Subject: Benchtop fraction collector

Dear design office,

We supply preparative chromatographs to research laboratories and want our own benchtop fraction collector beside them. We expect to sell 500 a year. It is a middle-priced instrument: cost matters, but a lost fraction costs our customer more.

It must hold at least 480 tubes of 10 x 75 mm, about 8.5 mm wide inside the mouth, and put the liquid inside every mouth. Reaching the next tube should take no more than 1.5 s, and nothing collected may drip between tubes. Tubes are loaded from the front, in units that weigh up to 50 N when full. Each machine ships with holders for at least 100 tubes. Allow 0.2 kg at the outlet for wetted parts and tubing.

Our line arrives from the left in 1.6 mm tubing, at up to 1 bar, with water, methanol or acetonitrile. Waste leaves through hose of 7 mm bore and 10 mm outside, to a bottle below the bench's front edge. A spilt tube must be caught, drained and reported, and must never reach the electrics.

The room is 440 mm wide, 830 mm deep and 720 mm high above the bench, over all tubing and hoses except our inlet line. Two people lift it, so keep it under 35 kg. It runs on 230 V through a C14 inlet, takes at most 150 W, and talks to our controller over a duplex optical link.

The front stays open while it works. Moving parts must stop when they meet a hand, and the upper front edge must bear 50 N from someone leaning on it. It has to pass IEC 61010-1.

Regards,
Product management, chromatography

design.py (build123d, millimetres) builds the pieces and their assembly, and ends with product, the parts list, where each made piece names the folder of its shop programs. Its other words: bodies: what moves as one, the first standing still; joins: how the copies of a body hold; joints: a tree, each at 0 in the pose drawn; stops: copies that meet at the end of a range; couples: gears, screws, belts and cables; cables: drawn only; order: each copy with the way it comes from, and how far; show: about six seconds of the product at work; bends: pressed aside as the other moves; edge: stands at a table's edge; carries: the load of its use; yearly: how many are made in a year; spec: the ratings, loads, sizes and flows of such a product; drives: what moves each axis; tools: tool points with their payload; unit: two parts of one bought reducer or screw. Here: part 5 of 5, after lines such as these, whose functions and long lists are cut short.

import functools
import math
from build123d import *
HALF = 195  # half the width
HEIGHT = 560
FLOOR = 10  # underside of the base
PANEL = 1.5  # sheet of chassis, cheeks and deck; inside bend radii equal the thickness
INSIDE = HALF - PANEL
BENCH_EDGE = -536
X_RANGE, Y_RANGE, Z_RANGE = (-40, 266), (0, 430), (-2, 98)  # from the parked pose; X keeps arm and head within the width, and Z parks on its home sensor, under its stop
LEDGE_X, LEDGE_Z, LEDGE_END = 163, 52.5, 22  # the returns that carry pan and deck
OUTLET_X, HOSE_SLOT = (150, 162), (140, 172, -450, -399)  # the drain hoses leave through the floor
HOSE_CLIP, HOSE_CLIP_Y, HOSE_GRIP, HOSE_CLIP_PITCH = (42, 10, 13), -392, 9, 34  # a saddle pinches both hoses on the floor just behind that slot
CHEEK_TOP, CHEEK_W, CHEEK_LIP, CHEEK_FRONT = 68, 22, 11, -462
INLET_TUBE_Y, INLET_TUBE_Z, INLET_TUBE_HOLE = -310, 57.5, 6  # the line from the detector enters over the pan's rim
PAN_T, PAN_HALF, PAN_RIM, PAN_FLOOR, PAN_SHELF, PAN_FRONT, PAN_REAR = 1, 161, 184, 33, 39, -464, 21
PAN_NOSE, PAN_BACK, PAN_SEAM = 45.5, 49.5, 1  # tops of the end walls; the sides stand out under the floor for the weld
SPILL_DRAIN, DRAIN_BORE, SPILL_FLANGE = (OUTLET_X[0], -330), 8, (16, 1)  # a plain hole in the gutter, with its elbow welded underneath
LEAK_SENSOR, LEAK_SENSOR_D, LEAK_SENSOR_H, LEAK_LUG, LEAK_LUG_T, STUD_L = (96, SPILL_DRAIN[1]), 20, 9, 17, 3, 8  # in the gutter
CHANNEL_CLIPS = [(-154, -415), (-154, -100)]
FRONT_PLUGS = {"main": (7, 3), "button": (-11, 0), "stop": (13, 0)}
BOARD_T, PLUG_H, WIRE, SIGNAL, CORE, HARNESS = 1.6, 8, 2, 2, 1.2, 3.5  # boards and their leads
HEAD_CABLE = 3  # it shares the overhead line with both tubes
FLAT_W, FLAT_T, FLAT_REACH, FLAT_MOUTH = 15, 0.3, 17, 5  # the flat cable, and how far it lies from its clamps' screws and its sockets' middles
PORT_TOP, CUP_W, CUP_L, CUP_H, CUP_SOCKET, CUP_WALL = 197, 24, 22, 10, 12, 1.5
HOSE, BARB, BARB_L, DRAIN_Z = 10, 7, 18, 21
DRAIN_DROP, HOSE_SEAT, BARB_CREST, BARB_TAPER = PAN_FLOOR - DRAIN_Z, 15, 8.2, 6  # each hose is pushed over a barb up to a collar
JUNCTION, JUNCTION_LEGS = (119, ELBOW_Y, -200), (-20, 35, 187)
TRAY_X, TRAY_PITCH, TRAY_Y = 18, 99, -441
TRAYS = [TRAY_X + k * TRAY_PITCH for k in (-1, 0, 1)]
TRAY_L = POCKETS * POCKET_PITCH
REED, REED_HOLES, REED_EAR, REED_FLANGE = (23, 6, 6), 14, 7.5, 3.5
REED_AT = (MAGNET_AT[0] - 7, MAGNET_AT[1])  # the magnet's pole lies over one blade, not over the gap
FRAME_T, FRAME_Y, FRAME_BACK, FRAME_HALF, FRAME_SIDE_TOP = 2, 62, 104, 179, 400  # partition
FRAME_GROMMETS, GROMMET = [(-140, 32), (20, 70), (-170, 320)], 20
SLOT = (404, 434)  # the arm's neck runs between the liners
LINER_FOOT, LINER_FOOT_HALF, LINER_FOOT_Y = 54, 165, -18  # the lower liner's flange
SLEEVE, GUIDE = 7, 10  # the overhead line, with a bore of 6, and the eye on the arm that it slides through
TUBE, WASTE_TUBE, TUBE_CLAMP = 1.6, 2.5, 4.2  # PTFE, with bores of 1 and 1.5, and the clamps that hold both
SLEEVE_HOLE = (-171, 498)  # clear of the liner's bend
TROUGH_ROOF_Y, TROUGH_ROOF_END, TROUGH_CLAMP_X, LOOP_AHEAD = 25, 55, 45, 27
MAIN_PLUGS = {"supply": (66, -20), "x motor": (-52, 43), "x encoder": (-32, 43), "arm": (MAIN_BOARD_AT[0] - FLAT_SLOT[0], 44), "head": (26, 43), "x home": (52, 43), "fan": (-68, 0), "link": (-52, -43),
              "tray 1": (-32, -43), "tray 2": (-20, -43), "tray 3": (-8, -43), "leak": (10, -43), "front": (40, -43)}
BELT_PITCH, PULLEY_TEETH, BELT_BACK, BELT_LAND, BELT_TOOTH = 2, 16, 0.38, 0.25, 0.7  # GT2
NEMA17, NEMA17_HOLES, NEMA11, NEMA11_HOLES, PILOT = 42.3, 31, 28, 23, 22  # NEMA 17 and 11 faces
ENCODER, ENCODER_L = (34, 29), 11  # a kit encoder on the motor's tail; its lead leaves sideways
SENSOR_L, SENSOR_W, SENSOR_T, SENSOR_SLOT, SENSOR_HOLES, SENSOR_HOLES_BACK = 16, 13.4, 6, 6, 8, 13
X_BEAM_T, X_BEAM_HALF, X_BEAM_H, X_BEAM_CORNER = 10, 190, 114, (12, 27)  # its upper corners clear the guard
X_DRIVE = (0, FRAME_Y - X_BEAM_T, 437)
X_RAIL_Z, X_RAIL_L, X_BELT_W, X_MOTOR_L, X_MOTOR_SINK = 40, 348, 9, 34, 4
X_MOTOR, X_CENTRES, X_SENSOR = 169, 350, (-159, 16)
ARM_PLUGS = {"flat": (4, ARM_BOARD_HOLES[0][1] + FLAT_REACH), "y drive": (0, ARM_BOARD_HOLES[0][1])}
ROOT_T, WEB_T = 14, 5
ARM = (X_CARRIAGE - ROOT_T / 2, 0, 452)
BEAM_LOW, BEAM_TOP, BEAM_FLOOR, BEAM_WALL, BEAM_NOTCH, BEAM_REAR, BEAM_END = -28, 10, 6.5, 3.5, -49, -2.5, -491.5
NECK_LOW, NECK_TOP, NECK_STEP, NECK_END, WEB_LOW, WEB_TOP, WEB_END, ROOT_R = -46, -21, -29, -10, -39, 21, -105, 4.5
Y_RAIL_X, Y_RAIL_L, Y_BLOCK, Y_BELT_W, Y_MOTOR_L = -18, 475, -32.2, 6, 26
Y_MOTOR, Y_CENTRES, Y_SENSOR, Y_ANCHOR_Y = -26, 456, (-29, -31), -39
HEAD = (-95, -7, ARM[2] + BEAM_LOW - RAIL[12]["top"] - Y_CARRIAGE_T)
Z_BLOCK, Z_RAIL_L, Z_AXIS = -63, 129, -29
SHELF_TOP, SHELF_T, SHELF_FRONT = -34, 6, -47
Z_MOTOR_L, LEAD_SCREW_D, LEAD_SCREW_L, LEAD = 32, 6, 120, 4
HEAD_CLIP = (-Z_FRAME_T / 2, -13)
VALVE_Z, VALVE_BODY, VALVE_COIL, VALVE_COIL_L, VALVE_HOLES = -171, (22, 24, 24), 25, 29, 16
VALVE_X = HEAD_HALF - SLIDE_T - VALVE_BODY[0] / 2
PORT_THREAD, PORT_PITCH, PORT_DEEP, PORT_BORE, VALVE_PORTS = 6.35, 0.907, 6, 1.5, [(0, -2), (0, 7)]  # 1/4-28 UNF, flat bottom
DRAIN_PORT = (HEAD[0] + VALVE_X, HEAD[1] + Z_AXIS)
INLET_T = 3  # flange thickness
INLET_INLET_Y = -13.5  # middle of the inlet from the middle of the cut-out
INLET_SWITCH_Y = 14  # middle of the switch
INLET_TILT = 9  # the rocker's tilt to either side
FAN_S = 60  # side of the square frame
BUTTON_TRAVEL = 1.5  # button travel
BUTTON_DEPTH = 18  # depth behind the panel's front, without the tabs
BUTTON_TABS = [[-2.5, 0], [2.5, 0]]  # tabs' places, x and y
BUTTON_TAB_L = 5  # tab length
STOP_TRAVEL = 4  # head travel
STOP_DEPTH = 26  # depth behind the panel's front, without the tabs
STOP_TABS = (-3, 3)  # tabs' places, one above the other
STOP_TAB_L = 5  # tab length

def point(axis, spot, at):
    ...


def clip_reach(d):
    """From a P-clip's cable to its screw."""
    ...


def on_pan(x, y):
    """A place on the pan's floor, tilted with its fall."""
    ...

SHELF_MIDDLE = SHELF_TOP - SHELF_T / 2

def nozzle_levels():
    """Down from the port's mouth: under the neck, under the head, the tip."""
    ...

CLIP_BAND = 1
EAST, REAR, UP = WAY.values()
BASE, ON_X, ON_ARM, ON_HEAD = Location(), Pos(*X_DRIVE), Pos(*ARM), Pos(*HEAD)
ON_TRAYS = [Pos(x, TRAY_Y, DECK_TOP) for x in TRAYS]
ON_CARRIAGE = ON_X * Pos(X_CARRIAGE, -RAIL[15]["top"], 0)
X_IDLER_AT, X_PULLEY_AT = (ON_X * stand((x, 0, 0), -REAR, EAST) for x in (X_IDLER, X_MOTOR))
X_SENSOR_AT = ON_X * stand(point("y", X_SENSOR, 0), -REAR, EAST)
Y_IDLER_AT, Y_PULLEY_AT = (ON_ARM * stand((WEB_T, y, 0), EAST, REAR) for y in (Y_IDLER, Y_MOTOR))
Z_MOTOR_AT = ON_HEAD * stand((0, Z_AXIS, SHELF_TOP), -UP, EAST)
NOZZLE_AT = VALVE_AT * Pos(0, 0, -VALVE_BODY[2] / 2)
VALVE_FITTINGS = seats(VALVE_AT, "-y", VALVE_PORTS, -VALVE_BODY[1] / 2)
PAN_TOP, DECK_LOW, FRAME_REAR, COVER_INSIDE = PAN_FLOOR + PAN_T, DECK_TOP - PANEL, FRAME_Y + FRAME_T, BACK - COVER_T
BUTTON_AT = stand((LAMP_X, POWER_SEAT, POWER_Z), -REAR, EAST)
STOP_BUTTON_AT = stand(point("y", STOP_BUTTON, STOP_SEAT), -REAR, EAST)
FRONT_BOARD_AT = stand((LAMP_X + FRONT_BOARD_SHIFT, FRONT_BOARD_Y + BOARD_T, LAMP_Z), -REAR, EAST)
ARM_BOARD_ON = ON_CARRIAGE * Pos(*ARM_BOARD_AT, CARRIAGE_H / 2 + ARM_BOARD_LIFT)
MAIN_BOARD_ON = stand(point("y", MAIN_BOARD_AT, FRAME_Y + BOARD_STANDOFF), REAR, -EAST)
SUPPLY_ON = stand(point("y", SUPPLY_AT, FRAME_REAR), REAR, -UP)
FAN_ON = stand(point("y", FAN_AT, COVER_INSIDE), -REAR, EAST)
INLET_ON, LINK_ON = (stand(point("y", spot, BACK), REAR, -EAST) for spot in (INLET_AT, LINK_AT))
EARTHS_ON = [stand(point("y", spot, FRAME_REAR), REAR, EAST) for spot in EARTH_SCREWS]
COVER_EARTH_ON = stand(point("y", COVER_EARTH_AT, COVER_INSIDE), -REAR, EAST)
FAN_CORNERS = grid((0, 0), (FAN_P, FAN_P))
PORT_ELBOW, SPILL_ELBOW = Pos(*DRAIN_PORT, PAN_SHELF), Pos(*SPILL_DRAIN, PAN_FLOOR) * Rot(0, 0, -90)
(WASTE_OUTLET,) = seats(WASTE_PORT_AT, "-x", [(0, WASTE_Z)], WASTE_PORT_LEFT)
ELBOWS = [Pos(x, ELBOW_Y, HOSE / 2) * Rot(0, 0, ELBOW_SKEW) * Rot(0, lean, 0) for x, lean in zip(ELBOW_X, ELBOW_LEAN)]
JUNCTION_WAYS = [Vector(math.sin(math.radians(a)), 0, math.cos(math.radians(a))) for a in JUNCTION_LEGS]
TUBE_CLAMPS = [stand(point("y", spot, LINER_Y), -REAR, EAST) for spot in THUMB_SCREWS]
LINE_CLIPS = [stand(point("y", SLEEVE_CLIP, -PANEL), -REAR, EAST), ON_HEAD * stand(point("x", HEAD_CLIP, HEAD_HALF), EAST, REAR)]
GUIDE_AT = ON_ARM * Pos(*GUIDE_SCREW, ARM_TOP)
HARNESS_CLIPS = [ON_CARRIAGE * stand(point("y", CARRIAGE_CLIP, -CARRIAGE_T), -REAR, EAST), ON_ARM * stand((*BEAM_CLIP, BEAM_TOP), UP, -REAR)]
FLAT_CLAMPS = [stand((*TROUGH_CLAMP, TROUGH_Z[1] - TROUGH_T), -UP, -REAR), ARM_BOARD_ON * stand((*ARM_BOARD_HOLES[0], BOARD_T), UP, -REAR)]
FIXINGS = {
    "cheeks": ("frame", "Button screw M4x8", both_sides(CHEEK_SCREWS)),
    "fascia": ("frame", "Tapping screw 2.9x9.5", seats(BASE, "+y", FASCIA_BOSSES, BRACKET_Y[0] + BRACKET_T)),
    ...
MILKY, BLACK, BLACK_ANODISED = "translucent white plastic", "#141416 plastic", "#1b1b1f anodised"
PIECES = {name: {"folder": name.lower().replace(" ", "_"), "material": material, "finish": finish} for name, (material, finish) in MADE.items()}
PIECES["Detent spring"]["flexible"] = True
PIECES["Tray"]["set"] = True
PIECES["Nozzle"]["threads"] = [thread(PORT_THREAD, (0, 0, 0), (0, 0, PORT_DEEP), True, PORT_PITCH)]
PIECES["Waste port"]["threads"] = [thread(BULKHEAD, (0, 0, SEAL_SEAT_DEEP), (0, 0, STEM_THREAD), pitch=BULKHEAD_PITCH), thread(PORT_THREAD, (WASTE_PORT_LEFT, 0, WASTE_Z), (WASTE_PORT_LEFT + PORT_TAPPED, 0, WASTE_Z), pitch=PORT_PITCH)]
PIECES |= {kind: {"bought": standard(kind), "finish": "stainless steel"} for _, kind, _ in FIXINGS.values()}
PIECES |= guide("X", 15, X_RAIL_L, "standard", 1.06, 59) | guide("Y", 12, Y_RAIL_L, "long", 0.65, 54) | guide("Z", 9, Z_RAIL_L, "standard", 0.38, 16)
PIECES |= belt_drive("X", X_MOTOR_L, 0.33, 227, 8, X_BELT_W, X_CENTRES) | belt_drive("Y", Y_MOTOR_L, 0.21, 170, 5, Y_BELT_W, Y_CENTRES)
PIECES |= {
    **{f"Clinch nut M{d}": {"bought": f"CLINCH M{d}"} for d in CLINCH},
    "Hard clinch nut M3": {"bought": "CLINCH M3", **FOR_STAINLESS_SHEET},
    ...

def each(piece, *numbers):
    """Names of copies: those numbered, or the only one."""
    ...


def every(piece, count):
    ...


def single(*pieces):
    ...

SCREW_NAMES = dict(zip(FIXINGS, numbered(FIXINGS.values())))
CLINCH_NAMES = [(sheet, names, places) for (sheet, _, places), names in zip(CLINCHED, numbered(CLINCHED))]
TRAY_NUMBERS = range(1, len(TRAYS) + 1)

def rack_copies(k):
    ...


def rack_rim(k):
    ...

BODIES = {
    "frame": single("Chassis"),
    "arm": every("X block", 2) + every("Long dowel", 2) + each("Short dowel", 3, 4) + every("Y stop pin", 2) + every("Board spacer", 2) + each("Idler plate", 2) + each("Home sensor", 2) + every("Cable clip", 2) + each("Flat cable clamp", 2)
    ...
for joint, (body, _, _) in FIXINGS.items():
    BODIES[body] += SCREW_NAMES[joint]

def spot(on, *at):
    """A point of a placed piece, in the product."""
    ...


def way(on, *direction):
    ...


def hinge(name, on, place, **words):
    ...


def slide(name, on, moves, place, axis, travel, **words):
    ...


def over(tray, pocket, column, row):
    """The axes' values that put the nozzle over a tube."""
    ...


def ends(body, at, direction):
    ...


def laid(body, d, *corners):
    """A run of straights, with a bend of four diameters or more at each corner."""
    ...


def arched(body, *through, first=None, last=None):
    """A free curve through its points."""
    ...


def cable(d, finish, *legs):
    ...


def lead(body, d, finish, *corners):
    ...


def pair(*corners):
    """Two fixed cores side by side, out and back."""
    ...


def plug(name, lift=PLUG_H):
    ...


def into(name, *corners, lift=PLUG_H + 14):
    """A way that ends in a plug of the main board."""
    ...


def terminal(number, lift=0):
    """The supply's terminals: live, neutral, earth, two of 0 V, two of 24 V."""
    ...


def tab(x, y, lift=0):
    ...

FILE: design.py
def arm_plug(name, lift):
    return spot(ARM_BOARD_ON, *ARM_PLUGS[name], BOARD_T + lift)


def on_arm(*corners):
    return [spot(ON_ARM, *c) for c in corners]


def head_way(*corners):
    return [spot(ON_HEAD, *c) for c in corners]


def clip_axis(on, d, along=0, aside=0):
    return spot(on, aside - clip_reach(d), along, d / 2 + CLIP_BAND)


def tag_lead(on):
    return [spot(on, reach, 0, 2.2) for reach in (17, 35)]

def mains_leads():
    leads = []
    for number, side, finish in ((0, -1, "brown plastic"), (1, 1, "blue plastic")):
        pin, low, high = (7 * side, INLET_INLET_Y - 2), (4 * side, INLET_SWITCH_Y - 3.5), (4 * side, INLET_SWITCH_Y + 3.5)
        leads.append(lead("frame", WIRE, finish, tab(*pin), tab(*pin, 12), tab(*low, 12), tab(*low)))
        leads.append(lead("frame", WIRE, finish, tab(*high), tab(*high, 25 + 10 * number), terminal(number, 20), terminal(number)))
    earth = (0, INLET_INLET_Y + 2)
    starts = [(tab(*earth), tab(*earth, 30)), (*tag_lead(COVER_EARTH_ON), spot(COVER_EARTH_ON, 35, 0, 40)), (terminal(2), terminal(2, 14))]
    leads += [lead("frame", WIRE, "#9ac21c plastic", *start, spot(on, 35, 0, 24), *tag_lead(on)[::-1]) for start, on in zip(starts, EARTHS_ON)]
    for number, side, finish in ((4, -1, "black plastic"), (5, 1, "red plastic")):
        u, v = MAIN_PLUGS["supply"]
        jaw = [spot(MAIN_BOARD_ON, u + reach, v + side * 2.5, BOARD_T + 4) for reach in (20 + 3 * side, 4)]
        leads.append(lead("frame", WIRE, finish, terminal(number), terminal(number, 12), spot(SUPPLY_ON, 76, 2 + 5 * side, 44), (jaw[0][0], 108, jaw[0][2] - 30), *jaw))
    return leads


def out_of_pan(k):
    """The way of a sensor's lead over the pan's rear wall and through the frame. All are tied up under the deck, clear of what is spilt."""
    (x, hole), z = FRAME_GROMMETS[1], PAN_BACK + 2
    lane = x + 2.6 * (k - 1.5)
    return (lane, -12, z), (lane, 28, z), (lane, 42, hole), (lane, 92, hole)


def tray_leads(k):
    x, y, z = TRAYS[k] + REED_AT[0], TRAY_Y + REED_AT[1], DECK_LOW - 3
    return pair(*into(f"tray {k + 1}", (x - REED[0] / 2, y, z), (x - 26, y, z), (x - 26, y + 60, z), *out_of_pan(k)))


SLEEVE_SLANT = Vector(0, -math.sin(math.radians(32)), math.cos(math.radians(32)))
SLEEVE_FOOT = point("y", SLEEVE_HOLE, -PANEL / 2) - SLEEVE_SLANT * 10


def out_of_sleeve(across_by, deep_by, x):
    """One of the sleeve's three lines leaves its foot behind the upper liner, and turns down behind the left upright."""
    start = SLEEVE_FOOT + Vector(across_by, 0, 0) + EAST.cross(SLEEVE_SLANT) * -deep_by
    return start, start - SLEEVE_SLANT * 5, (x, 7, SLOT[1] + 15)


def liquid_lines():
    """Down the lower liner under both clamps: the inlet line through the channel and the cheek, the waste line into its fitting at the drain pipe's foot."""
    def down(aside, x):
        return (x, 7, SLOT[0] - 20), clip_axis(TUBE_CLAMPS[1], TUBE_CLAMP, 30, aside), clip_axis(TUBE_CLAMPS[0], TUBE_CLAMP, -75, aside)

    x, y, rim = CHANNEL_CLIPS[1][0], INLET_TUBE_Y, LEDGE_Z + PAN_T + 1.8
    inlet = [*out_of_sleeve(0, -2, -174.5), *down(WASTE_TUBE / 2, -174.5), (x, LINER_FOOT_Y - 6, LINER_FOOT + 5), spot(on_pan(x, -45), 0, 0, 2.5), spot(on_pan(x, -150), 0, 0, 2.5), (x + 10, y + 25, PAN_NOSE - 5), (x + 10, y, rim),
             (-HALF + CHEEK_W - 4, y, rim), (-HALF - 12, y, INLET_TUBE_Z), (-222, -306, 45), (-254, -289, 20), (-285, -277, TUBE / 2), (-310, -276, TUBE / 2)]
    waste = [*out_of_sleeve(1.6, 0.4, -177), *down(-TUBE / 2, -177), spot(WASTE_OUTLET, 0, 0, 38), spot(WASTE_OUTLET, 0, 0, 9)]
    return [lead("frame", TUBE, MILKY, *inlet), lead("frame", WASTE_TUBE, MILKY, *waste)]


def drain_hose(k, *start):
    """Under the clip, out through the floor, over the bench's edge and down to the Y; its elbow and the Y are drawn with it."""
    lane, elbow, held = OUTLET_X[k], ELBOWS[k], Vector(OUTLET_X[k], HOSE_CLIP_Y, FLOOR + PANEL + HOSE / 2)
    inside = laid("frame", HOSE, *start, (lane, SPILL_DRAIN[1] - HOSE_SEAT - BARB_L - 5, DRAIN_Z), held + REAR * 7, held - REAR * 9, (lane, HOSE_SLOT[2] + 8, HOSE / 2), (lane, -496, HOSE / 2), spot(elbow, 0, BARB_L - 8, 0))
    hang = [[(123, -551, -86), (112, -552, -150)], [(166, -553, -60), (157, -553, -108), (141, -553, -160)]][k]
    down = arched("frame", spot(elbow, 0, 0, 8 - BARB_L), *hang, Vector(*JUNCTION) + JUNCTION_WAYS[k] * 10, first=Vector(*way(elbow, 0, 0, -1)), last=-JUNCTION_WAYS[k])
    corner = lead("frame", BARB + 2, "white plastic", spot(elbow, 0, BARB_L, 0), spot(elbow), spot(elbow, 0, 0, -BARB_L))
    branch = lead("frame", BARB + 2, "white plastic", Vector(*JUNCTION) + JUNCTION_WAYS[k] * BARB_L, JUNCTION, Vector(*JUNCTION) + JUNCTION_WAYS[2] * BARB_L)
    return [cable(HOSE, MILKY, inside), corner, cable(HOSE, MILKY, down), branch]


def overhead_lines():
    """One spiral wrap from the tower to the head; both tubes and the head's cable run inside it, undrawn, simplified. It slides through the guide, and its first arch alone spans the whole X stroke."""
    tower, guide, head = clip_axis(LINE_CLIPS[0], SLEEVE), clip_axis(GUIDE_AT, GUIDE), clip_axis(LINE_CLIPS[1], SLEEVE)
    apex, crest = (-168, -160, 639), (-78, -140, 525)
    return [cable(SLEEVE, MILKY, arched("frame", SLEEVE_FOOT, SLEEVE_FOOT + SLEEVE_SLANT * 14, (-173, -9, 519), tower, last=UP),
                  arched("frame", tower, (-177, -10, 586), (-176, -30, 618), (-175, -65, 638), (-172, -110, 645), apex)[1:-1],
                  arched("arm", apex, (-161, -215, 626), (-150, -270, 598), (-138, -313, 561), (-126, -332, 517), (-122, -314, 487), Vector(*guide) - REAR * 5, last=REAR),
                  arched("arm", Vector(*guide) + REAR * 5, (-126, -240, 492), (-115, -195, 510), crest, first=REAR)[:-1],
                  arched("head", crest, (-51, -102, 532), (-37, -75, 527), (-48, -52, 498), (-65, -34, 450), Vector(*head) + UP * 10, head, Vector(*head) - UP * 12, last=-UP)[1:])]


def head_lines():
    """From the end of the wrap to the Z motor and the sensor; the valve's tubes and wires hang in an S that the Z stroke draws out."""
    x, y, z = -HEAD[0] + clip_axis(LINE_CLIPS[1], SLEEVE)[0], HEAD_CLIP[0] - clip_reach(SLEEVE), HEAD_CLIP[1] - 12
    lines = [
        lead("head", SIGNAL, "black plastic", *head_way((x, y, z), (x + 4, y - 5, z - 9), (x + 6, Z_AXIS, z - 2), (NEMA11 / 2, Z_AXIS, z))),
        lead("head", SIGNAL, "black plastic", *head_way((x, y, z), (x + 3, y - 4, z - 14), (x + 3, SHELF_FRONT - 3, z - 12), (SENSOR_W / 2, SHELF_FRONT - 3, SHELF_MIDDLE))),
    ]
    for k, (d, finish) in enumerate(((TUBE, MILKY), (WASTE_TUBE, MILKY), (CORE, "black plastic"), (CORE, "red plastic"))):
        lane, drop, front = x + 2.2 * k, VALVE_Z + (VALVE_PORTS[k][1] if k < 2 else VALVE_COIL / 2), -66
        down = arched("head", *head_way((x, y, z), (lane, -10, -70), (lane, -10, -122), (lane, -24, -136), (lane, -38, -122)), first=-UP, last=UP)
        over = arched("slide", *head_way((lane, -38, -86), (lane, -52, -72), (lane, front, -86)), first=UP, last=-UP)
        if k < 2:
            tail = [(lane, front, drop + 30), (lane - 6, front - 10, drop), (VALVE_X, front - 2, drop), (VALVE_X, Z_AXIS - 21, drop)]
        else:
            tail = [(lane, front, drop + 18), (-16 - 2 * k, -58, drop + 12), (-20 - 2 * k, Z_AXIS, drop + 12), (-20 - 2 * k, Z_AXIS, drop)]
        lines.append(cable(d, finish, down, over[:-1], laid("slide", d, *head_way((lane, front, -86), *tail))))
    return lines


def travelling_cable():
    """A flat cable of 14 cores with its contacts on one side, FLAT_W wide, drawn by its thickness. It rises behind the frame, comes through the slot, is folded once at 45 degrees,
    and rolls in the trough in its own plane. Pin 1 of the main board's socket so meets pin 14 of the arm board's, which is wired to suit."""
    fixed, moving = (Vector(*spot(clamp, -FLAT_REACH, 0, CLIP_BAND + FLAT_T / 2)) for clamp in FLAT_CLAMPS)
    x, y, z = plug("arm", 1)
    radius, turn = (fixed.Z - moving.Z) / 2, moving.X - LOOP_AHEAD
    behind = laid("frame", FLAT_T, (x, y, z + FLAT_MOUTH), (x, y, fixed.Z), (x, fixed.Y, fixed.Z), (turn, fixed.Y, fixed.Z))
    loop = [ends("frame", (turn - radius, fixed.Y, fixed.Z - radius), -UP)]
    return cable(FLAT_T, "white plastic", behind, loop, laid("arm", FLAT_T, (turn, moving.Y, moving.Z), (arm_plug("flat", 0)[0] - FLAT_MOUTH, moving.Y, moving.Z)))


def arm_leads():
    """The Y drive's harness: from the arm board down the carriage, over the neck's step, and forward above the belt to its second clip. Its branches go to motor, encoder and sensor."""
    socket, held, split = Vector(*arm_plug("y drive", PLUG_H)), Vector(*clip_axis(HARNESS_CLIPS[0], HARNESS)), clip_axis(HARNESS_CLIPS[1], HARNESS, -5)
    x, y, _ = held - Vector(*ARM)
    lane, low, top, turn = WEB_T + 6, NECK_STEP + HARNESS / 2 + 0.3, BEAM_TOP + HARNESS / 2 + CLIP_BAND, split[1] - ARM[1]
    over = arched("arm", socket, socket + Vector(5.5, -9.5, 12), socket + Vector(11, -19, 0), held + UP * 25, first=UP, last=-UP)
    (fork,) = on_arm((lane, -12, -6))
    along = laid("arm", HARNESS, held + UP * 4, *on_arm((x, y, low), (x - 0.5, 11, low), (lane, -12, low)), fork)
    motor, encoder = -Y_MOTOR_L + 6, -Y_MOTOR_L - ENCODER_L / 2
    return [
        cable(HARNESS, "black plastic", over, along),
        lead("arm", HARNESS, "black plastic", fork, *on_arm((lane, -12, top), (lane, turn, top)), split),
        lead("arm", SIGNAL, "black plastic", split, *on_arm((motor - 3, turn, top), (motor, -62, top), (motor, Y_MOTOR - NEMA17 / 2, top))),
        lead("arm", SIGNAL, "black plastic", split, *on_arm((encoder, turn, top), (encoder, Y_MOTOR - ENCODER[0] / 2 + 3, top))),
        lead("arm", CORE, "black plastic", fork, *on_arm((lane - 1, -14.5, -14), (WEB_T + SENSOR_T / 2, -15, -19), (WEB_T + SENSOR_T / 2, -15, Y_SENSOR[1] + SENSOR_W / 2))),
    ]


# Supply rails
#   Mains, 100 to 240 V, 150 VA: inlet with its fuse of 2 A slow, two-pole switch, then L and N of the 24 V supply.
#   Earth: a screw of its own on the rear frame; two more take it to the supply and the back cover. Chassis, uprights and upper liner bear on the frame with masked faces.
#   24 V, 4.5 A, from that supply, fused at 3.15 A on the main board: two A4988 drivers (2 A), a TMC2130 (1.2 A), the valve's MOSFET, the fan, the 5 V converter.
#   5 V, 0.5 A, from the converter: processor, encoders, home sensors, leak sensor, lamp and optical link.
# Loads and inputs, all on the main board
#   X motor, 1 A: driver A1, its own cable. X encoder and X home sensor: their own cables. X is ramped at 1.5 m/s2, so that the arm does not ring.
#   Y motor, 1 A: driver A2, two cores a lead. Y encoder, Y home sensor: the flat travelling cable, the arm board on the carriage, then the Y harness.
#   Z motor, 0.67 A: driver A3. Valve, 0.11 A: Q1. Z home sensor: the head's cable, nine cores of 0.08 mm2, up the left upright and through the spiral wrap.
#   Fan, 0.08 A, link, three tray sensors, leak sensor, and the front board with lamp and both buttons: one cable each.
#   There are no brakes: a stall, a leak or a pulled tray disables the drivers and sends the flow to waste.
#   All three drivers draw their 24 V through relay K1, 5 A. The stop button breaks its coil's 17 mA, through two cores of the front cable with a fuse of 0.1 A; a diode lies across the coil.
#   The processor only sees the drivers' supply drop: it sends the flow to waste, and once the button is released it waits for a new start.
#   The encoders find a stall of X or Y. A3 reads the Z motor's load itself (StallGuard, over SPI); Z then draws back and homes again.
X_MOTOR_LOW = X_DRIVE[2] - NEMA17 / 2
FRONT_HOLE, _, HEAD_HOLE = FRAME_GROMMETS
X_SENSOR_LEAD, BEAM_GAP = spot(X_SENSOR_AT, 0.7 - SENSOR_L, SENSOR_W / 2, SENSOR_T / 2), -(X_BEAM_HALF + INSIDE) / 2
FRONT_SOCKET = spot(FRONT_BOARD_AT, FRONT_PLUGS["main"][0], FRONT_PLUGS["main"][1] - PLUG_H, -2.5)
CABLES = mains_leads() + [core for k in TRAY_NUMBERS for core in tray_leads(k - 1)] + arm_leads() + head_lines() + overhead_lines() + [
    travelling_cable(),
    lead("frame", HARNESS, "black plastic", *into("x motor", (X_MOTOR, 92, X_MOTOR_LOW), (X_MOTOR, 92, 330))),
    lead("frame", SIGNAL, "black plastic", *into("x encoder", (X_MOTOR - ENCODER[0] / 2, FRAME_Y + X_MOTOR_L + ENCODER_L / 2, X_DRIVE[2]), (130, 100, X_DRIVE[2]), (100, 92, 330))),
    lead("frame", SIGNAL, "black plastic", *into("x home", X_SENSOR_LEAD, (X_SENSOR_LEAD[0], 49, 466), (BEAM_GAP, 49, 466), (BEAM_GAP, 49, 372), (HEAD_HOLE[0], 45, HEAD_HOLE[1] + 3), (HEAD_HOLE[0], 86, HEAD_HOLE[1] + 3))),
    lead("frame", HEAD_CABLE, "white plastic", *into("head", *out_of_sleeve(-1.2, 0.4, -183), (-183, 7, SLOT[0]), (-183, 30, HEAD_HOLE[1] + 25), (HEAD_HOLE[0], 40, HEAD_HOLE[1]), (HEAD_HOLE[0], 96, HEAD_HOLE[1]), (20, 96, 310))),
    *pair(*into("fan", spot(FAN_ON, 0, -FAN_S / 2, 1), spot(FAN_ON, 0, -FAN_S / 2 - 14, 6))),
    lead("frame", SIGNAL, "black plastic", *into("link", spot(LINK_ON, 0, 0, -20), spot(LINK_ON, 0, 0, -45))),
    lead("frame", SIGNAL, "grey plastic", *into("leak", spot(on_pan(*LEAK_SENSOR), 0, LEAK_SENSOR_D / 2, 6), (LEAK_SENSOR[0], -305, PAN_TOP + 6), (LEAK_SENSOR[0] + 9, -275, PAN_BACK + 1), (LEAK_SENSOR[0] + 9, -60, PAN_BACK + 1), *out_of_pan(3))),
    lead("frame", HARNESS, "grey plastic", *into("front", FRONT_SOCKET, (*FRONT_SOCKET[:2], 17), (FRONT_HOLE[0], -440, 17), (FRONT_HOLE[0], 20, 17), (FRONT_HOLE[0], 45, FRONT_HOLE[1]), (FRONT_HOLE[0], 90, FRONT_HOLE[1]), (0, 100, 40))),
    *[lead("frame", 1, "black plastic", spot(BUTTON_AT, u, 0, -BUTTON_DEPTH - BUTTON_TAB_L), spot(BUTTON_AT, u, 0, -27), spot(FRONT_BOARD_AT, FRONT_PLUGS["button"][0], 0.72 * u, -17), spot(FRONT_BOARD_AT, FRONT_PLUGS["button"][0], 0.72 * u, 0)) for u, _ in BUTTON_TABS],
    *[lead("frame", 1, "red plastic", spot(STOP_BUTTON_AT, 0, v, -STOP_DEPTH - STOP_TAB_L), spot(STOP_BUTTON_AT, 0, v, -42.5), spot(FRONT_BOARD_AT, FRONT_PLUGS["stop"][0], 0.6 * v, -17), spot(FRONT_BOARD_AT, FRONT_PLUGS["stop"][0], 0.6 * v, 0)) for v in STOP_TABS],
    *liquid_lines(),
    *drain_hose(1, spot(PORT_ELBOW, HOSE_SEAT + BARB_L, 0, -DRAIN_DROP), spot(PORT_ELBOW, 50, 0, -DRAIN_DROP), (OUTLET_X[1], DRAIN_PORT[1], DRAIN_Z + 4)),
    *drain_hose(0, spot(SPILL_ELBOW, HOSE_SEAT + BARB_L, 0, -DRAIN_DROP)),
    cable(HOSE, MILKY, arched("frame", Vector(*JUNCTION) + JUNCTION_WAYS[2] * 10, (104, -546, -288), (82, -535, -332), (54, -520, -302), (27, -505, -206), (16, -490, -137), (14, -480, -103), first=JUNCTION_WAYS[2])),
]


# ---------------------------------------------------------------- order of assembly
def put(names, direction=None, travel=60, **words):
    return {"put": list(names), **({"from": list(direction), "travel": travel} if direction else {}), **words}


def by_way(names, places, travel):
    """Fasteners that go in the same way share a step."""
    ways = [tuple(way(place, 0, 0, 1)) for place in places]
    return [put([name for name, w in zip(names, ways) if w == direction], direction, travel) for direction in dict.fromkeys(ways)]


def fix(*joints):
    return [step for joint in joints for step in by_way(SCREW_NAMES[joint], FIXINGS[joint][2], float(FIXINGS[joint][1].split("x")[-1]) + 12)]


def with_nuts(piece, number=1):
    """A sheet piece, then the nuts that are pressed into it."""
    return [put(each(piece, number))] + [step for sheet, names, places in CLINCH_NAMES if [sheet] == each(piece, number) for step in by_way(names, places, 10)]


def fix_rail(joint, blocks, direction, shift):
    """The screws under the block go in while it is pushed along the rail."""
    names, places = SCREW_NAMES[joint], FIXINGS[joint][2]
    hidden = [abs((place.position - blocks[0]).dot(direction)) < 30 for place in places]
    free, covered = ([name for name, h in zip(names, hidden) if h == state] for state in (False, True))
    up = way(places[0], 0, 0, 1)
    return [put(free, up, 30), put(covered, up, 30, aside={block: list(direction * shift) for block in blocks[1:]})]


def group(name, *steps):
    return {"group": name, "steps": [s for step in steps for s in (step if isinstance(step, list) else [step])]}


LEFT, FRONT, DOWN = -EAST, -REAR, -UP
ORDER = group(
    "machine",
    with_nuts("Chassis"), put(every("Stiffener", 2), UP), put(every("Foot", 4), DOWN, 30),
    group("drain port", put(single("Port elbow")), put(single("Drain gasket"), UP)),
    group("drain pipe", put(single("Waste port")), put(single("Drain pipe"), UP), put(each("Waste fitting", 2), LEFT, 30), put(single("Port seal"), DOWN, 30)),
    group("pan", put(single("Spill pan")), put(single("Spill elbow"), DOWN, 30), put(single("Right pan side"), EAST), put(single("Left pan side"), LEFT), put(every("Channel clip", 2) + single("Weld stud", "Weld pin"), UP),
          put(["@drain pipe"], UP), put(["@drain port"], DOWN, 30), *[put(each(name, k), side, 30) for k, side in ((1, EAST), (2, FRONT)) for name in ("Drain hose", "Hose clamp")],
          put(single("Leak sensor"), UP), put(each("Nut M3", 7), UP)),
    put(["@pan"], UP), put(single("Hose clip"), FRONT, 120), fix("hose clip"),
    group("deck", with_nuts("Deck"), put(every("Clinch stud", 6), UP), put(every("Guide strip", 3), UP), put(every("Strip washer", 3) + every("Detent spring", 3), UP), fix("strips", "detents"),
          put(every("Tray sensor", 3), DOWN), put(every("Nut M3", 6), DOWN)),
    put(["@deck"], UP), fix("deck"),
    group("trough", with_nuts("Cable trough"), put(each("Flat cable clamp", 1), FRONT), fix("trough clamp")),
    group("partition", with_nuts("Rear frame"), put(every("Board standoff", 4), FRONT), put(every("Frame grommet", 3) + single("Slot grommet"), FRONT), put(single("Power supply", "Terminal cover"), REAR), put(every("Washer M3", 4), FRONT), fix("supply"),
          put(single("Main board"), REAR), fix("main board"), put(every("Earth tag", 3), REAR), put(every("Lock washer", 3), REAR), fix("earth"), put(["@trough"], FRONT), fix("trough"), put(every("Liner pillar", 6), FRONT)),
    put(["@partition"], UP), fix("frame foot"),
    group("x carriage", put(single("X carriage")), put(every("Long dowel", 2), FRONT), put(single("X belt anchor"), REAR), fix("x anchor"), put(each("Cable clip", 1), FRONT), fix("carriage clip"),
          put(every("Board spacer", 2), UP), put(single("Arm board"), UP), put(each("Flat cable clamp", 2), UP), fix("arm board")),
    group("x motor", put(single("X motor", "X motor shaft")), put(single("X pulley"), FRONT), fix("x pulley")),
    group("x drive", put(single("X beam")), put(each("Short dowel", 1, 2), REAR), *[put(each("X rail", k) + each("X block", k), FRONT) for k in (1, 2)], fix_rail("x rails", [ON_CARRIAGE.position, *every("X block", 2)], EAST, 100),
          put(every("X stop pin", 2), FRONT), put(["@x motor"], REAR), fix("x motor"), put(each("Idler plate", 1), FRONT), fix("x idler plate"),
          put(single("X idler bearing", "X idler"), FRONT), fix("x idler"), put(each("Home sensor", 1), FRONT), fix("x sensor"), put(single("X belt"), in_place="wound"), put(["@x carriage"], FRONT), fix("x blocks")),
    put(["@x drive"], FRONT, 80), fix("x beam"),
    group("beam", put(single("Arm beam")), put(single("Y rail", "Y block"), DOWN), fix_rail("y rail", [(ON_ARM * Pos(0, Y_BLOCK, 0)).position, "Y block-1"], FRONT, 100), put(every("Y stop pin", 2), DOWN),
          put(each("Short dowel", 3, 4), EAST), put(each("Idler plate", 2), EAST), fix("y idler plate"), put(single("Y idler bearing", "Y idler"), EAST), fix("y idler"), put(each("Cable clip", 2), UP), fix("beam clip")),
    group("y motor", put(single("Y motor", "Y motor shaft")), put(single("Y pulley"), EAST), fix("y pulley")),
    group("arm", put(single("Arm root")), put(["@y motor"], LEFT), fix("y motor"), put(["@beam"], LEFT), fix("lap", "floor", "tongue")),
    put(["@arm"], FRONT), fix("post", "post waist"),
    put(single("Lower liner"), EAST, 400), fix("lower liner"), put(every("Tube clamp", 2), FRONT), put(every("Thumb screw", 2), FRONT),
    group("valve", put(single("Valve body", "Valve coil")), put(single("Nozzle"), DOWN), put(single("Inlet fitting", "Waste fitting"), FRONT)),
    group("z motor", put(single("Motor shelf")), put(single("Z motor", "Z lead screw"), UP, 140), fix("z motor")),
    group("y carriage", put(single("Y carriage")), put(single("Y belt anchor"), UP), fix("y anchor")),
    group("nut block", put(single("Nut block")), put(each("Head dowel", 5, 6), EAST, 20)),
    group("head", put(single("Z frame")), put(single("Z rail", "Z block"), FRONT), fix_rail("z rail", [(ON_HEAD * Pos(0, 0, Z_BLOCK)).position, "Z block-1"], DOWN, 60), put(every("Z stop pin", 2), FRONT),
          put(["@nut block"], FRONT), fix("z block"), put(single("Z lead nut"), UP), fix("nut"), put(["@z motor"], UP, 170), put(each("Head dowel", 1, 2), REAR, 20), fix("shelf"),
          put(single("Z slide"), EAST), fix("z slide"), put(each("Home sensor", 3), FRONT), fix("z sensor"), put(["@valve"], LEFT), fix("valve"), put(each("Sleeve clip", 2), EAST), fix("head clip"),
          put(each("Head dowel", 3, 4), UP, 20), put(["@y carriage"], UP), fix("z frame")),
    put(["@head"], path=[list(DOWN * 8), list(FRONT * 120), list(DOWN * 70)]), fix("y block"), put(each("Home sensor", 2), EAST), fix("y sensor"), put(single("Y belt"), in_place="wound"),
    group("front cover", with_nuts("Front arm cover"), put(single("Sleeve guide"), UP), fix("guide")),
    put(single("Rear arm cover"), UP, 80), put(["@front cover"], UP, 80), fix("arm covers"),
    put(single("Drain cup"), UP, 30, aside={name: list(FRONT * 100) for name in BODIES["head"] + BODIES["slide"] + BODIES["z rotor"]}),
    group("right upright", with_nuts("Right upright")), put(["@right upright"], EAST), group("left upright", with_nuts("Left upright")), put(["@left upright"], LEFT), fix("uprights", "upright feet"),
    put(every("Cheek", 2), UP, 70), fix("cheeks"), put(each("Cheek grommet", 1), EAST), put(each("Cheek grommet", 2), LEFT),
    *[group(f"bracket {k}", with_nuts("Fascia bracket", k)) for k in (1, 2)],
    group("fascia", put(single("Fascia")), put(single("Light guide"), FRONT, 30), put(single("Power button body", "Power button"), FRONT, 40), put(single("Power button nut"), REAR, 50),
          put(single("Stop button body", "Stop button"), FRONT, 40), put(single("Stop button nut"), REAR, 50),
          put(single("Front board"), REAR), fix("front board"), put(["@bracket 1"], REAR), put(["@bracket 2"], REAR), fix("fascia")),
    put(["@fascia"], FRONT, 80), fix("brackets"),
    group("upper liner", with_nuts("Upper liner"), put(single("Liner grommet", "Sleeve clip"), FRONT), fix("sleeve clip")), put(["@upper liner"], UP, 140),
    put(every("Guard side", 2), FRONT, 120), fix("guard"), put(every("Guard joint", 2), FRONT), fix("guard joints"),
    group("screen", put(single("Smoked front")), put(every("Guard wing", 2), REAR)),
    put(["@screen"], FRONT), fix("wings"),
    group("back", put(single("Back cover")), put(single("Mains inlet", "Mains switch rocker"), REAR), put(single("Link socket"), REAR), put(single("Fan frame", "Fan rotor"), FRONT), fix("fan"),
          *[put(each("Nut M4", k), path=[way(FAN_ON, 0, 0, 6), way(FAN_ON, u / 2, v / 2, 0)]) for k, (u, v) in enumerate(FAN_CORNERS, 1)],
          fix("cover earth"), put(each("Earth tag", 4), FRONT), put(each("Lock washer", 4), FRONT), put(each("Nut M4", 5), FRONT)),
    put(["@back"], REAR, 90), fix("back cover", "roof"),
    *[[group(f"tray {k}", put(each("Tray", k)), put(each("Tray magnet", k), UP), put(each("Tray handle", k), UP), fix(f"handle {k}"), *[put([name], UP, 140) for name in rack_copies(k) + rack_rim(k)]), put([f"@tray {k}"], FRONT, 450)] for k in TRAY_NUMBERS],
)["steps"]

DIP = 14  # the nozzle travels 9.6 above the tubes, and dips 4.4 into a mouth
product = {
    "name": "Benchtop fraction collector",
    "yearly": 500,
    "pieces": PIECES,
    "bodies": BODIES,

    "joins": [
        *[[name, "Chassis-1", "weld"] for name in every("Stiffener", 2)],
        *[[name, sheet, "press"] for sheet, names, _ in CLINCH_NAMES for name in names],
        *[[name, "Deck-1", "press"] for name in every("Clinch stud", 6)],
        *[[f"Cheek grommet-{k}", f"Cheek-{k}", "snap"] for k in (1, 2)],
        *[[name, "Spill pan-1", "weld"] for name in single("Right pan side", "Left pan side", "Spill elbow", "Weld stud", "Weld pin") + every("Channel clip", 2)],
        *[[name, "Rear frame-1", "press"] for name in every("Board standoff", 4)],
        *[[name, "Rear frame-1", "snap"] for name in every("Frame grommet", 3) + single("Slot grommet")],
        *[[name, "X beam-1", "press"] for name in each("Short dowel", 1, 2)],
        *[[name, "Arm beam-1", "press"] for name in each("Short dowel", 3, 4)],
        *[[name, "X carriage-1", "press"] for name in every("Long dowel", 2)],
        *[[name, "Z frame-1", "press"] for name in every("Head dowel", 4)],
        *[[name, "Nut block-1", "press"] for name in each("Head dowel", 5, 6)],
        *[[name, "Smoked front-1", "glue"] for name in every("Guard wing", 2)],
        *[[f"Tray-{k}", f"Tray magnet-{k}", "stake"] for k in TRAY_NUMBERS],
        *[[upper, lower, "rests"] for k in TRAY_NUMBERS for lower, upper in zip(each("Tray", k) + rack_copies(k), rack_copies(k))],
        *[[rim, f"Rack box-{k}", "rests"] for k in TRAY_NUMBERS for rim in rack_rim(k)],
        ["Light guide-1", "Fascia-1", "glue"],
        ["Drain pipe-1", "Waste port-1", "weld"], ["Drain cup-1", "Drain pipe-1", "rests"],
        *[join for k, elbow in enumerate(single("Port elbow", "Spill elbow"), 1) for join in ([f"Drain hose-{k}", elbow, "press"], [f"Hose clamp-{k}", f"Drain hose-{k}", "crimp"])],
        ["Mains inlet-1", "Back cover-1", "snap"], ["Link socket-1", "Back cover-1", "snap"], ["Liner grommet-1", "Upper liner-1", "snap"],
        # The idlers' axles are set in thread locker. So is every other screw of the drives, which is not listed
        *[[SCREW_NAMES[f"{axis} idler"][0], f"Idler plate-{k}", "glue"] for k, axis in enumerate("xy", 1)],
    ],
    "joints": [
        slide("x", "frame", "arm", ON_CARRIAGE, EAST, X_RANGE),
        slide("y", "arm", "head", ON_ARM * Pos(Y_RAIL_X, Y_BLOCK, BEAM_LOW), FRONT, Y_RANGE),
        slide("z", "head", "slide", ON_HEAD * Pos(0, Z_AXIS, Z_BLOCK), DOWN, Z_RANGE, after=over(2, 1, 2, 4)),  # the whole stroke is free over an empty rack place
        hinge("x rotor", "frame", X_PULLEY_AT), hinge("x idler", "frame", X_IDLER_AT),
        hinge("y rotor", "arm", Y_PULLEY_AT), hinge("y idler", "arm", Y_IDLER_AT),
        hinge("z rotor", "head", Z_MOTOR_AT), hinge("fan", "frame", FAN_ON),
        *[slide(f"tray {k}", "frame", f"tray {k}", ON_TRAYS[k - 1], FRONT, (0, TRAY_L + 30), comes_out=True, holds_by=[f"Detent spring-{k}", f"Tray-{k}"]) for k in TRAY_NUMBERS],
        slide("button", "frame", "button", BUTTON_AT, REAR, (0, BUTTON_TRAVEL)),
        slide("stop button", "frame", "stop button", STOP_BUTTON_AT, REAR, (0, STOP_TRAVEL)),
        hinge("rocker", "frame", INLET_ON * Pos(0, INLET_SWITCH_Y, INLET_T - 1) * Rot(-90, 0, 0), range=[0, 2 * INLET_TILT]),
    ],
    "stops": [
        *[{"joint": "x", "at": end, "between": ["X block-1", f"X stop pin-{k}"]} for k, end in enumerate(X_RANGE, 1)],
        *[{"joint": "y", "at": end, "between": ["Y block-1", f"Y stop pin-{k}"]} for k, end in enumerate(Y_RANGE, 1)],
        *[{"joint": "z", "at": end, "between": ["Z block-1", f"Z stop pin-{k}"]} for k, end in enumerate(Z_RANGE, 1)],
        *[{"joint": f"tray {k}", "at": 0, "between": [f"Tray-{k}", "Deck-1"]} for k in TRAY_NUMBERS],
    ],
    "couples": [
        {"follows": "x rotor", "drive": "x", "ratio": -360 / (PULLEY_TEETH * BELT_PITCH), "between": ["X pulley-1", "X belt anchor-1"], "belt": "X belt-1"},
        {"follows": "x idler", "drive": "x rotor", "between": ["X idler-1", "X pulley-1"], "belt": "X belt-1"},
        {"follows": "y rotor", "drive": "y", "ratio": -360 / (PULLEY_TEETH * BELT_PITCH), "between": ["Y pulley-1", "Y belt anchor-1"], "belt": "Y belt-1"},
        {"follows": "y idler", "drive": "y rotor", "between": ["Y idler-1", "Y pulley-1"], "belt": "Y belt-1"},
        {"follows": "z rotor", "drive": "z", "ratio": -360 / LEAD, "between": ["Z lead screw-1", "Z lead nut-1"], "unit": True},
    ],
    "bends": [[f"Detent spring-{k}", f"Tray-{k}"] for k in TRAY_NUMBERS],
    "drives": [
        {"joint": "x", "by": single("X motor", "X motor shaft"), "rated": 26, "peak": 40, "speed": 250},
        {"joint": "y", "by": single("Y motor", "Y motor shaft"), "rated": 20, "peak": 28, "speed": 300},
        {"joint": "z", "by": single("Z motor", "Z lead screw"), "rated": 15, "peak": 35, "speed": 40},
    ],
    "tools": [{"on": "Nozzle-1", "at": spot(NOZZLE_AT, 0, 0, nozzle_levels()[2]), "payload_kg": 0.2}],
    "cables": CABLES,
    "order": ORDER,
    "show": [
        {"move": over(0, 0, 4, 0), "seconds": 1.4},
        {"move": {"z": DIP}, "seconds": 0.4}, {"move": {"z": 0}, "seconds": 0.4},
        {"move": over(1, 0, 1, 2), "seconds": 0.45},
        {"move": {"z": DIP}, "seconds": 0.4}, {"move": {"z": 0}, "seconds": 0.4},
        {"move": over(2, 1, 4, 4), "seconds": 0.75},
        {"move": {"z": 55}, "seconds": 1.4}, {"move": {"z": 0}, "seconds": 1.4},
        {"move": {"x": 0, "y": 0}, "seconds": 1.1},
    ],
    "carries": [{"on": each("Tray", k), "newtons": 50} for k in TRAY_NUMBERS],
    "edge": [0, -1, -BENCH_EDGE],
    "spec": {
        "size": [730, 2 * HALF, HEIGHT], "grams": 30000, "volts": 230, "watts": 150,
        "flows": [
            {"of": "water", "bar": 1, "in": spot(VALVE_FITTINGS[0], 0, 0, 8), "out": spot(NOZZLE_AT, 0, 0, nozzle_levels()[2] + 1), "bore": 0.8},
            {"of": "water", "bar": 0, "in": [*DRAIN_PORT, PORT_TOP - CUP_H], "out": spot(PORT_ELBOW, HOSE_SEAT + BARB_L - 1, 0, -DRAIN_DROP), "bore": 4},
        ],
    },
}
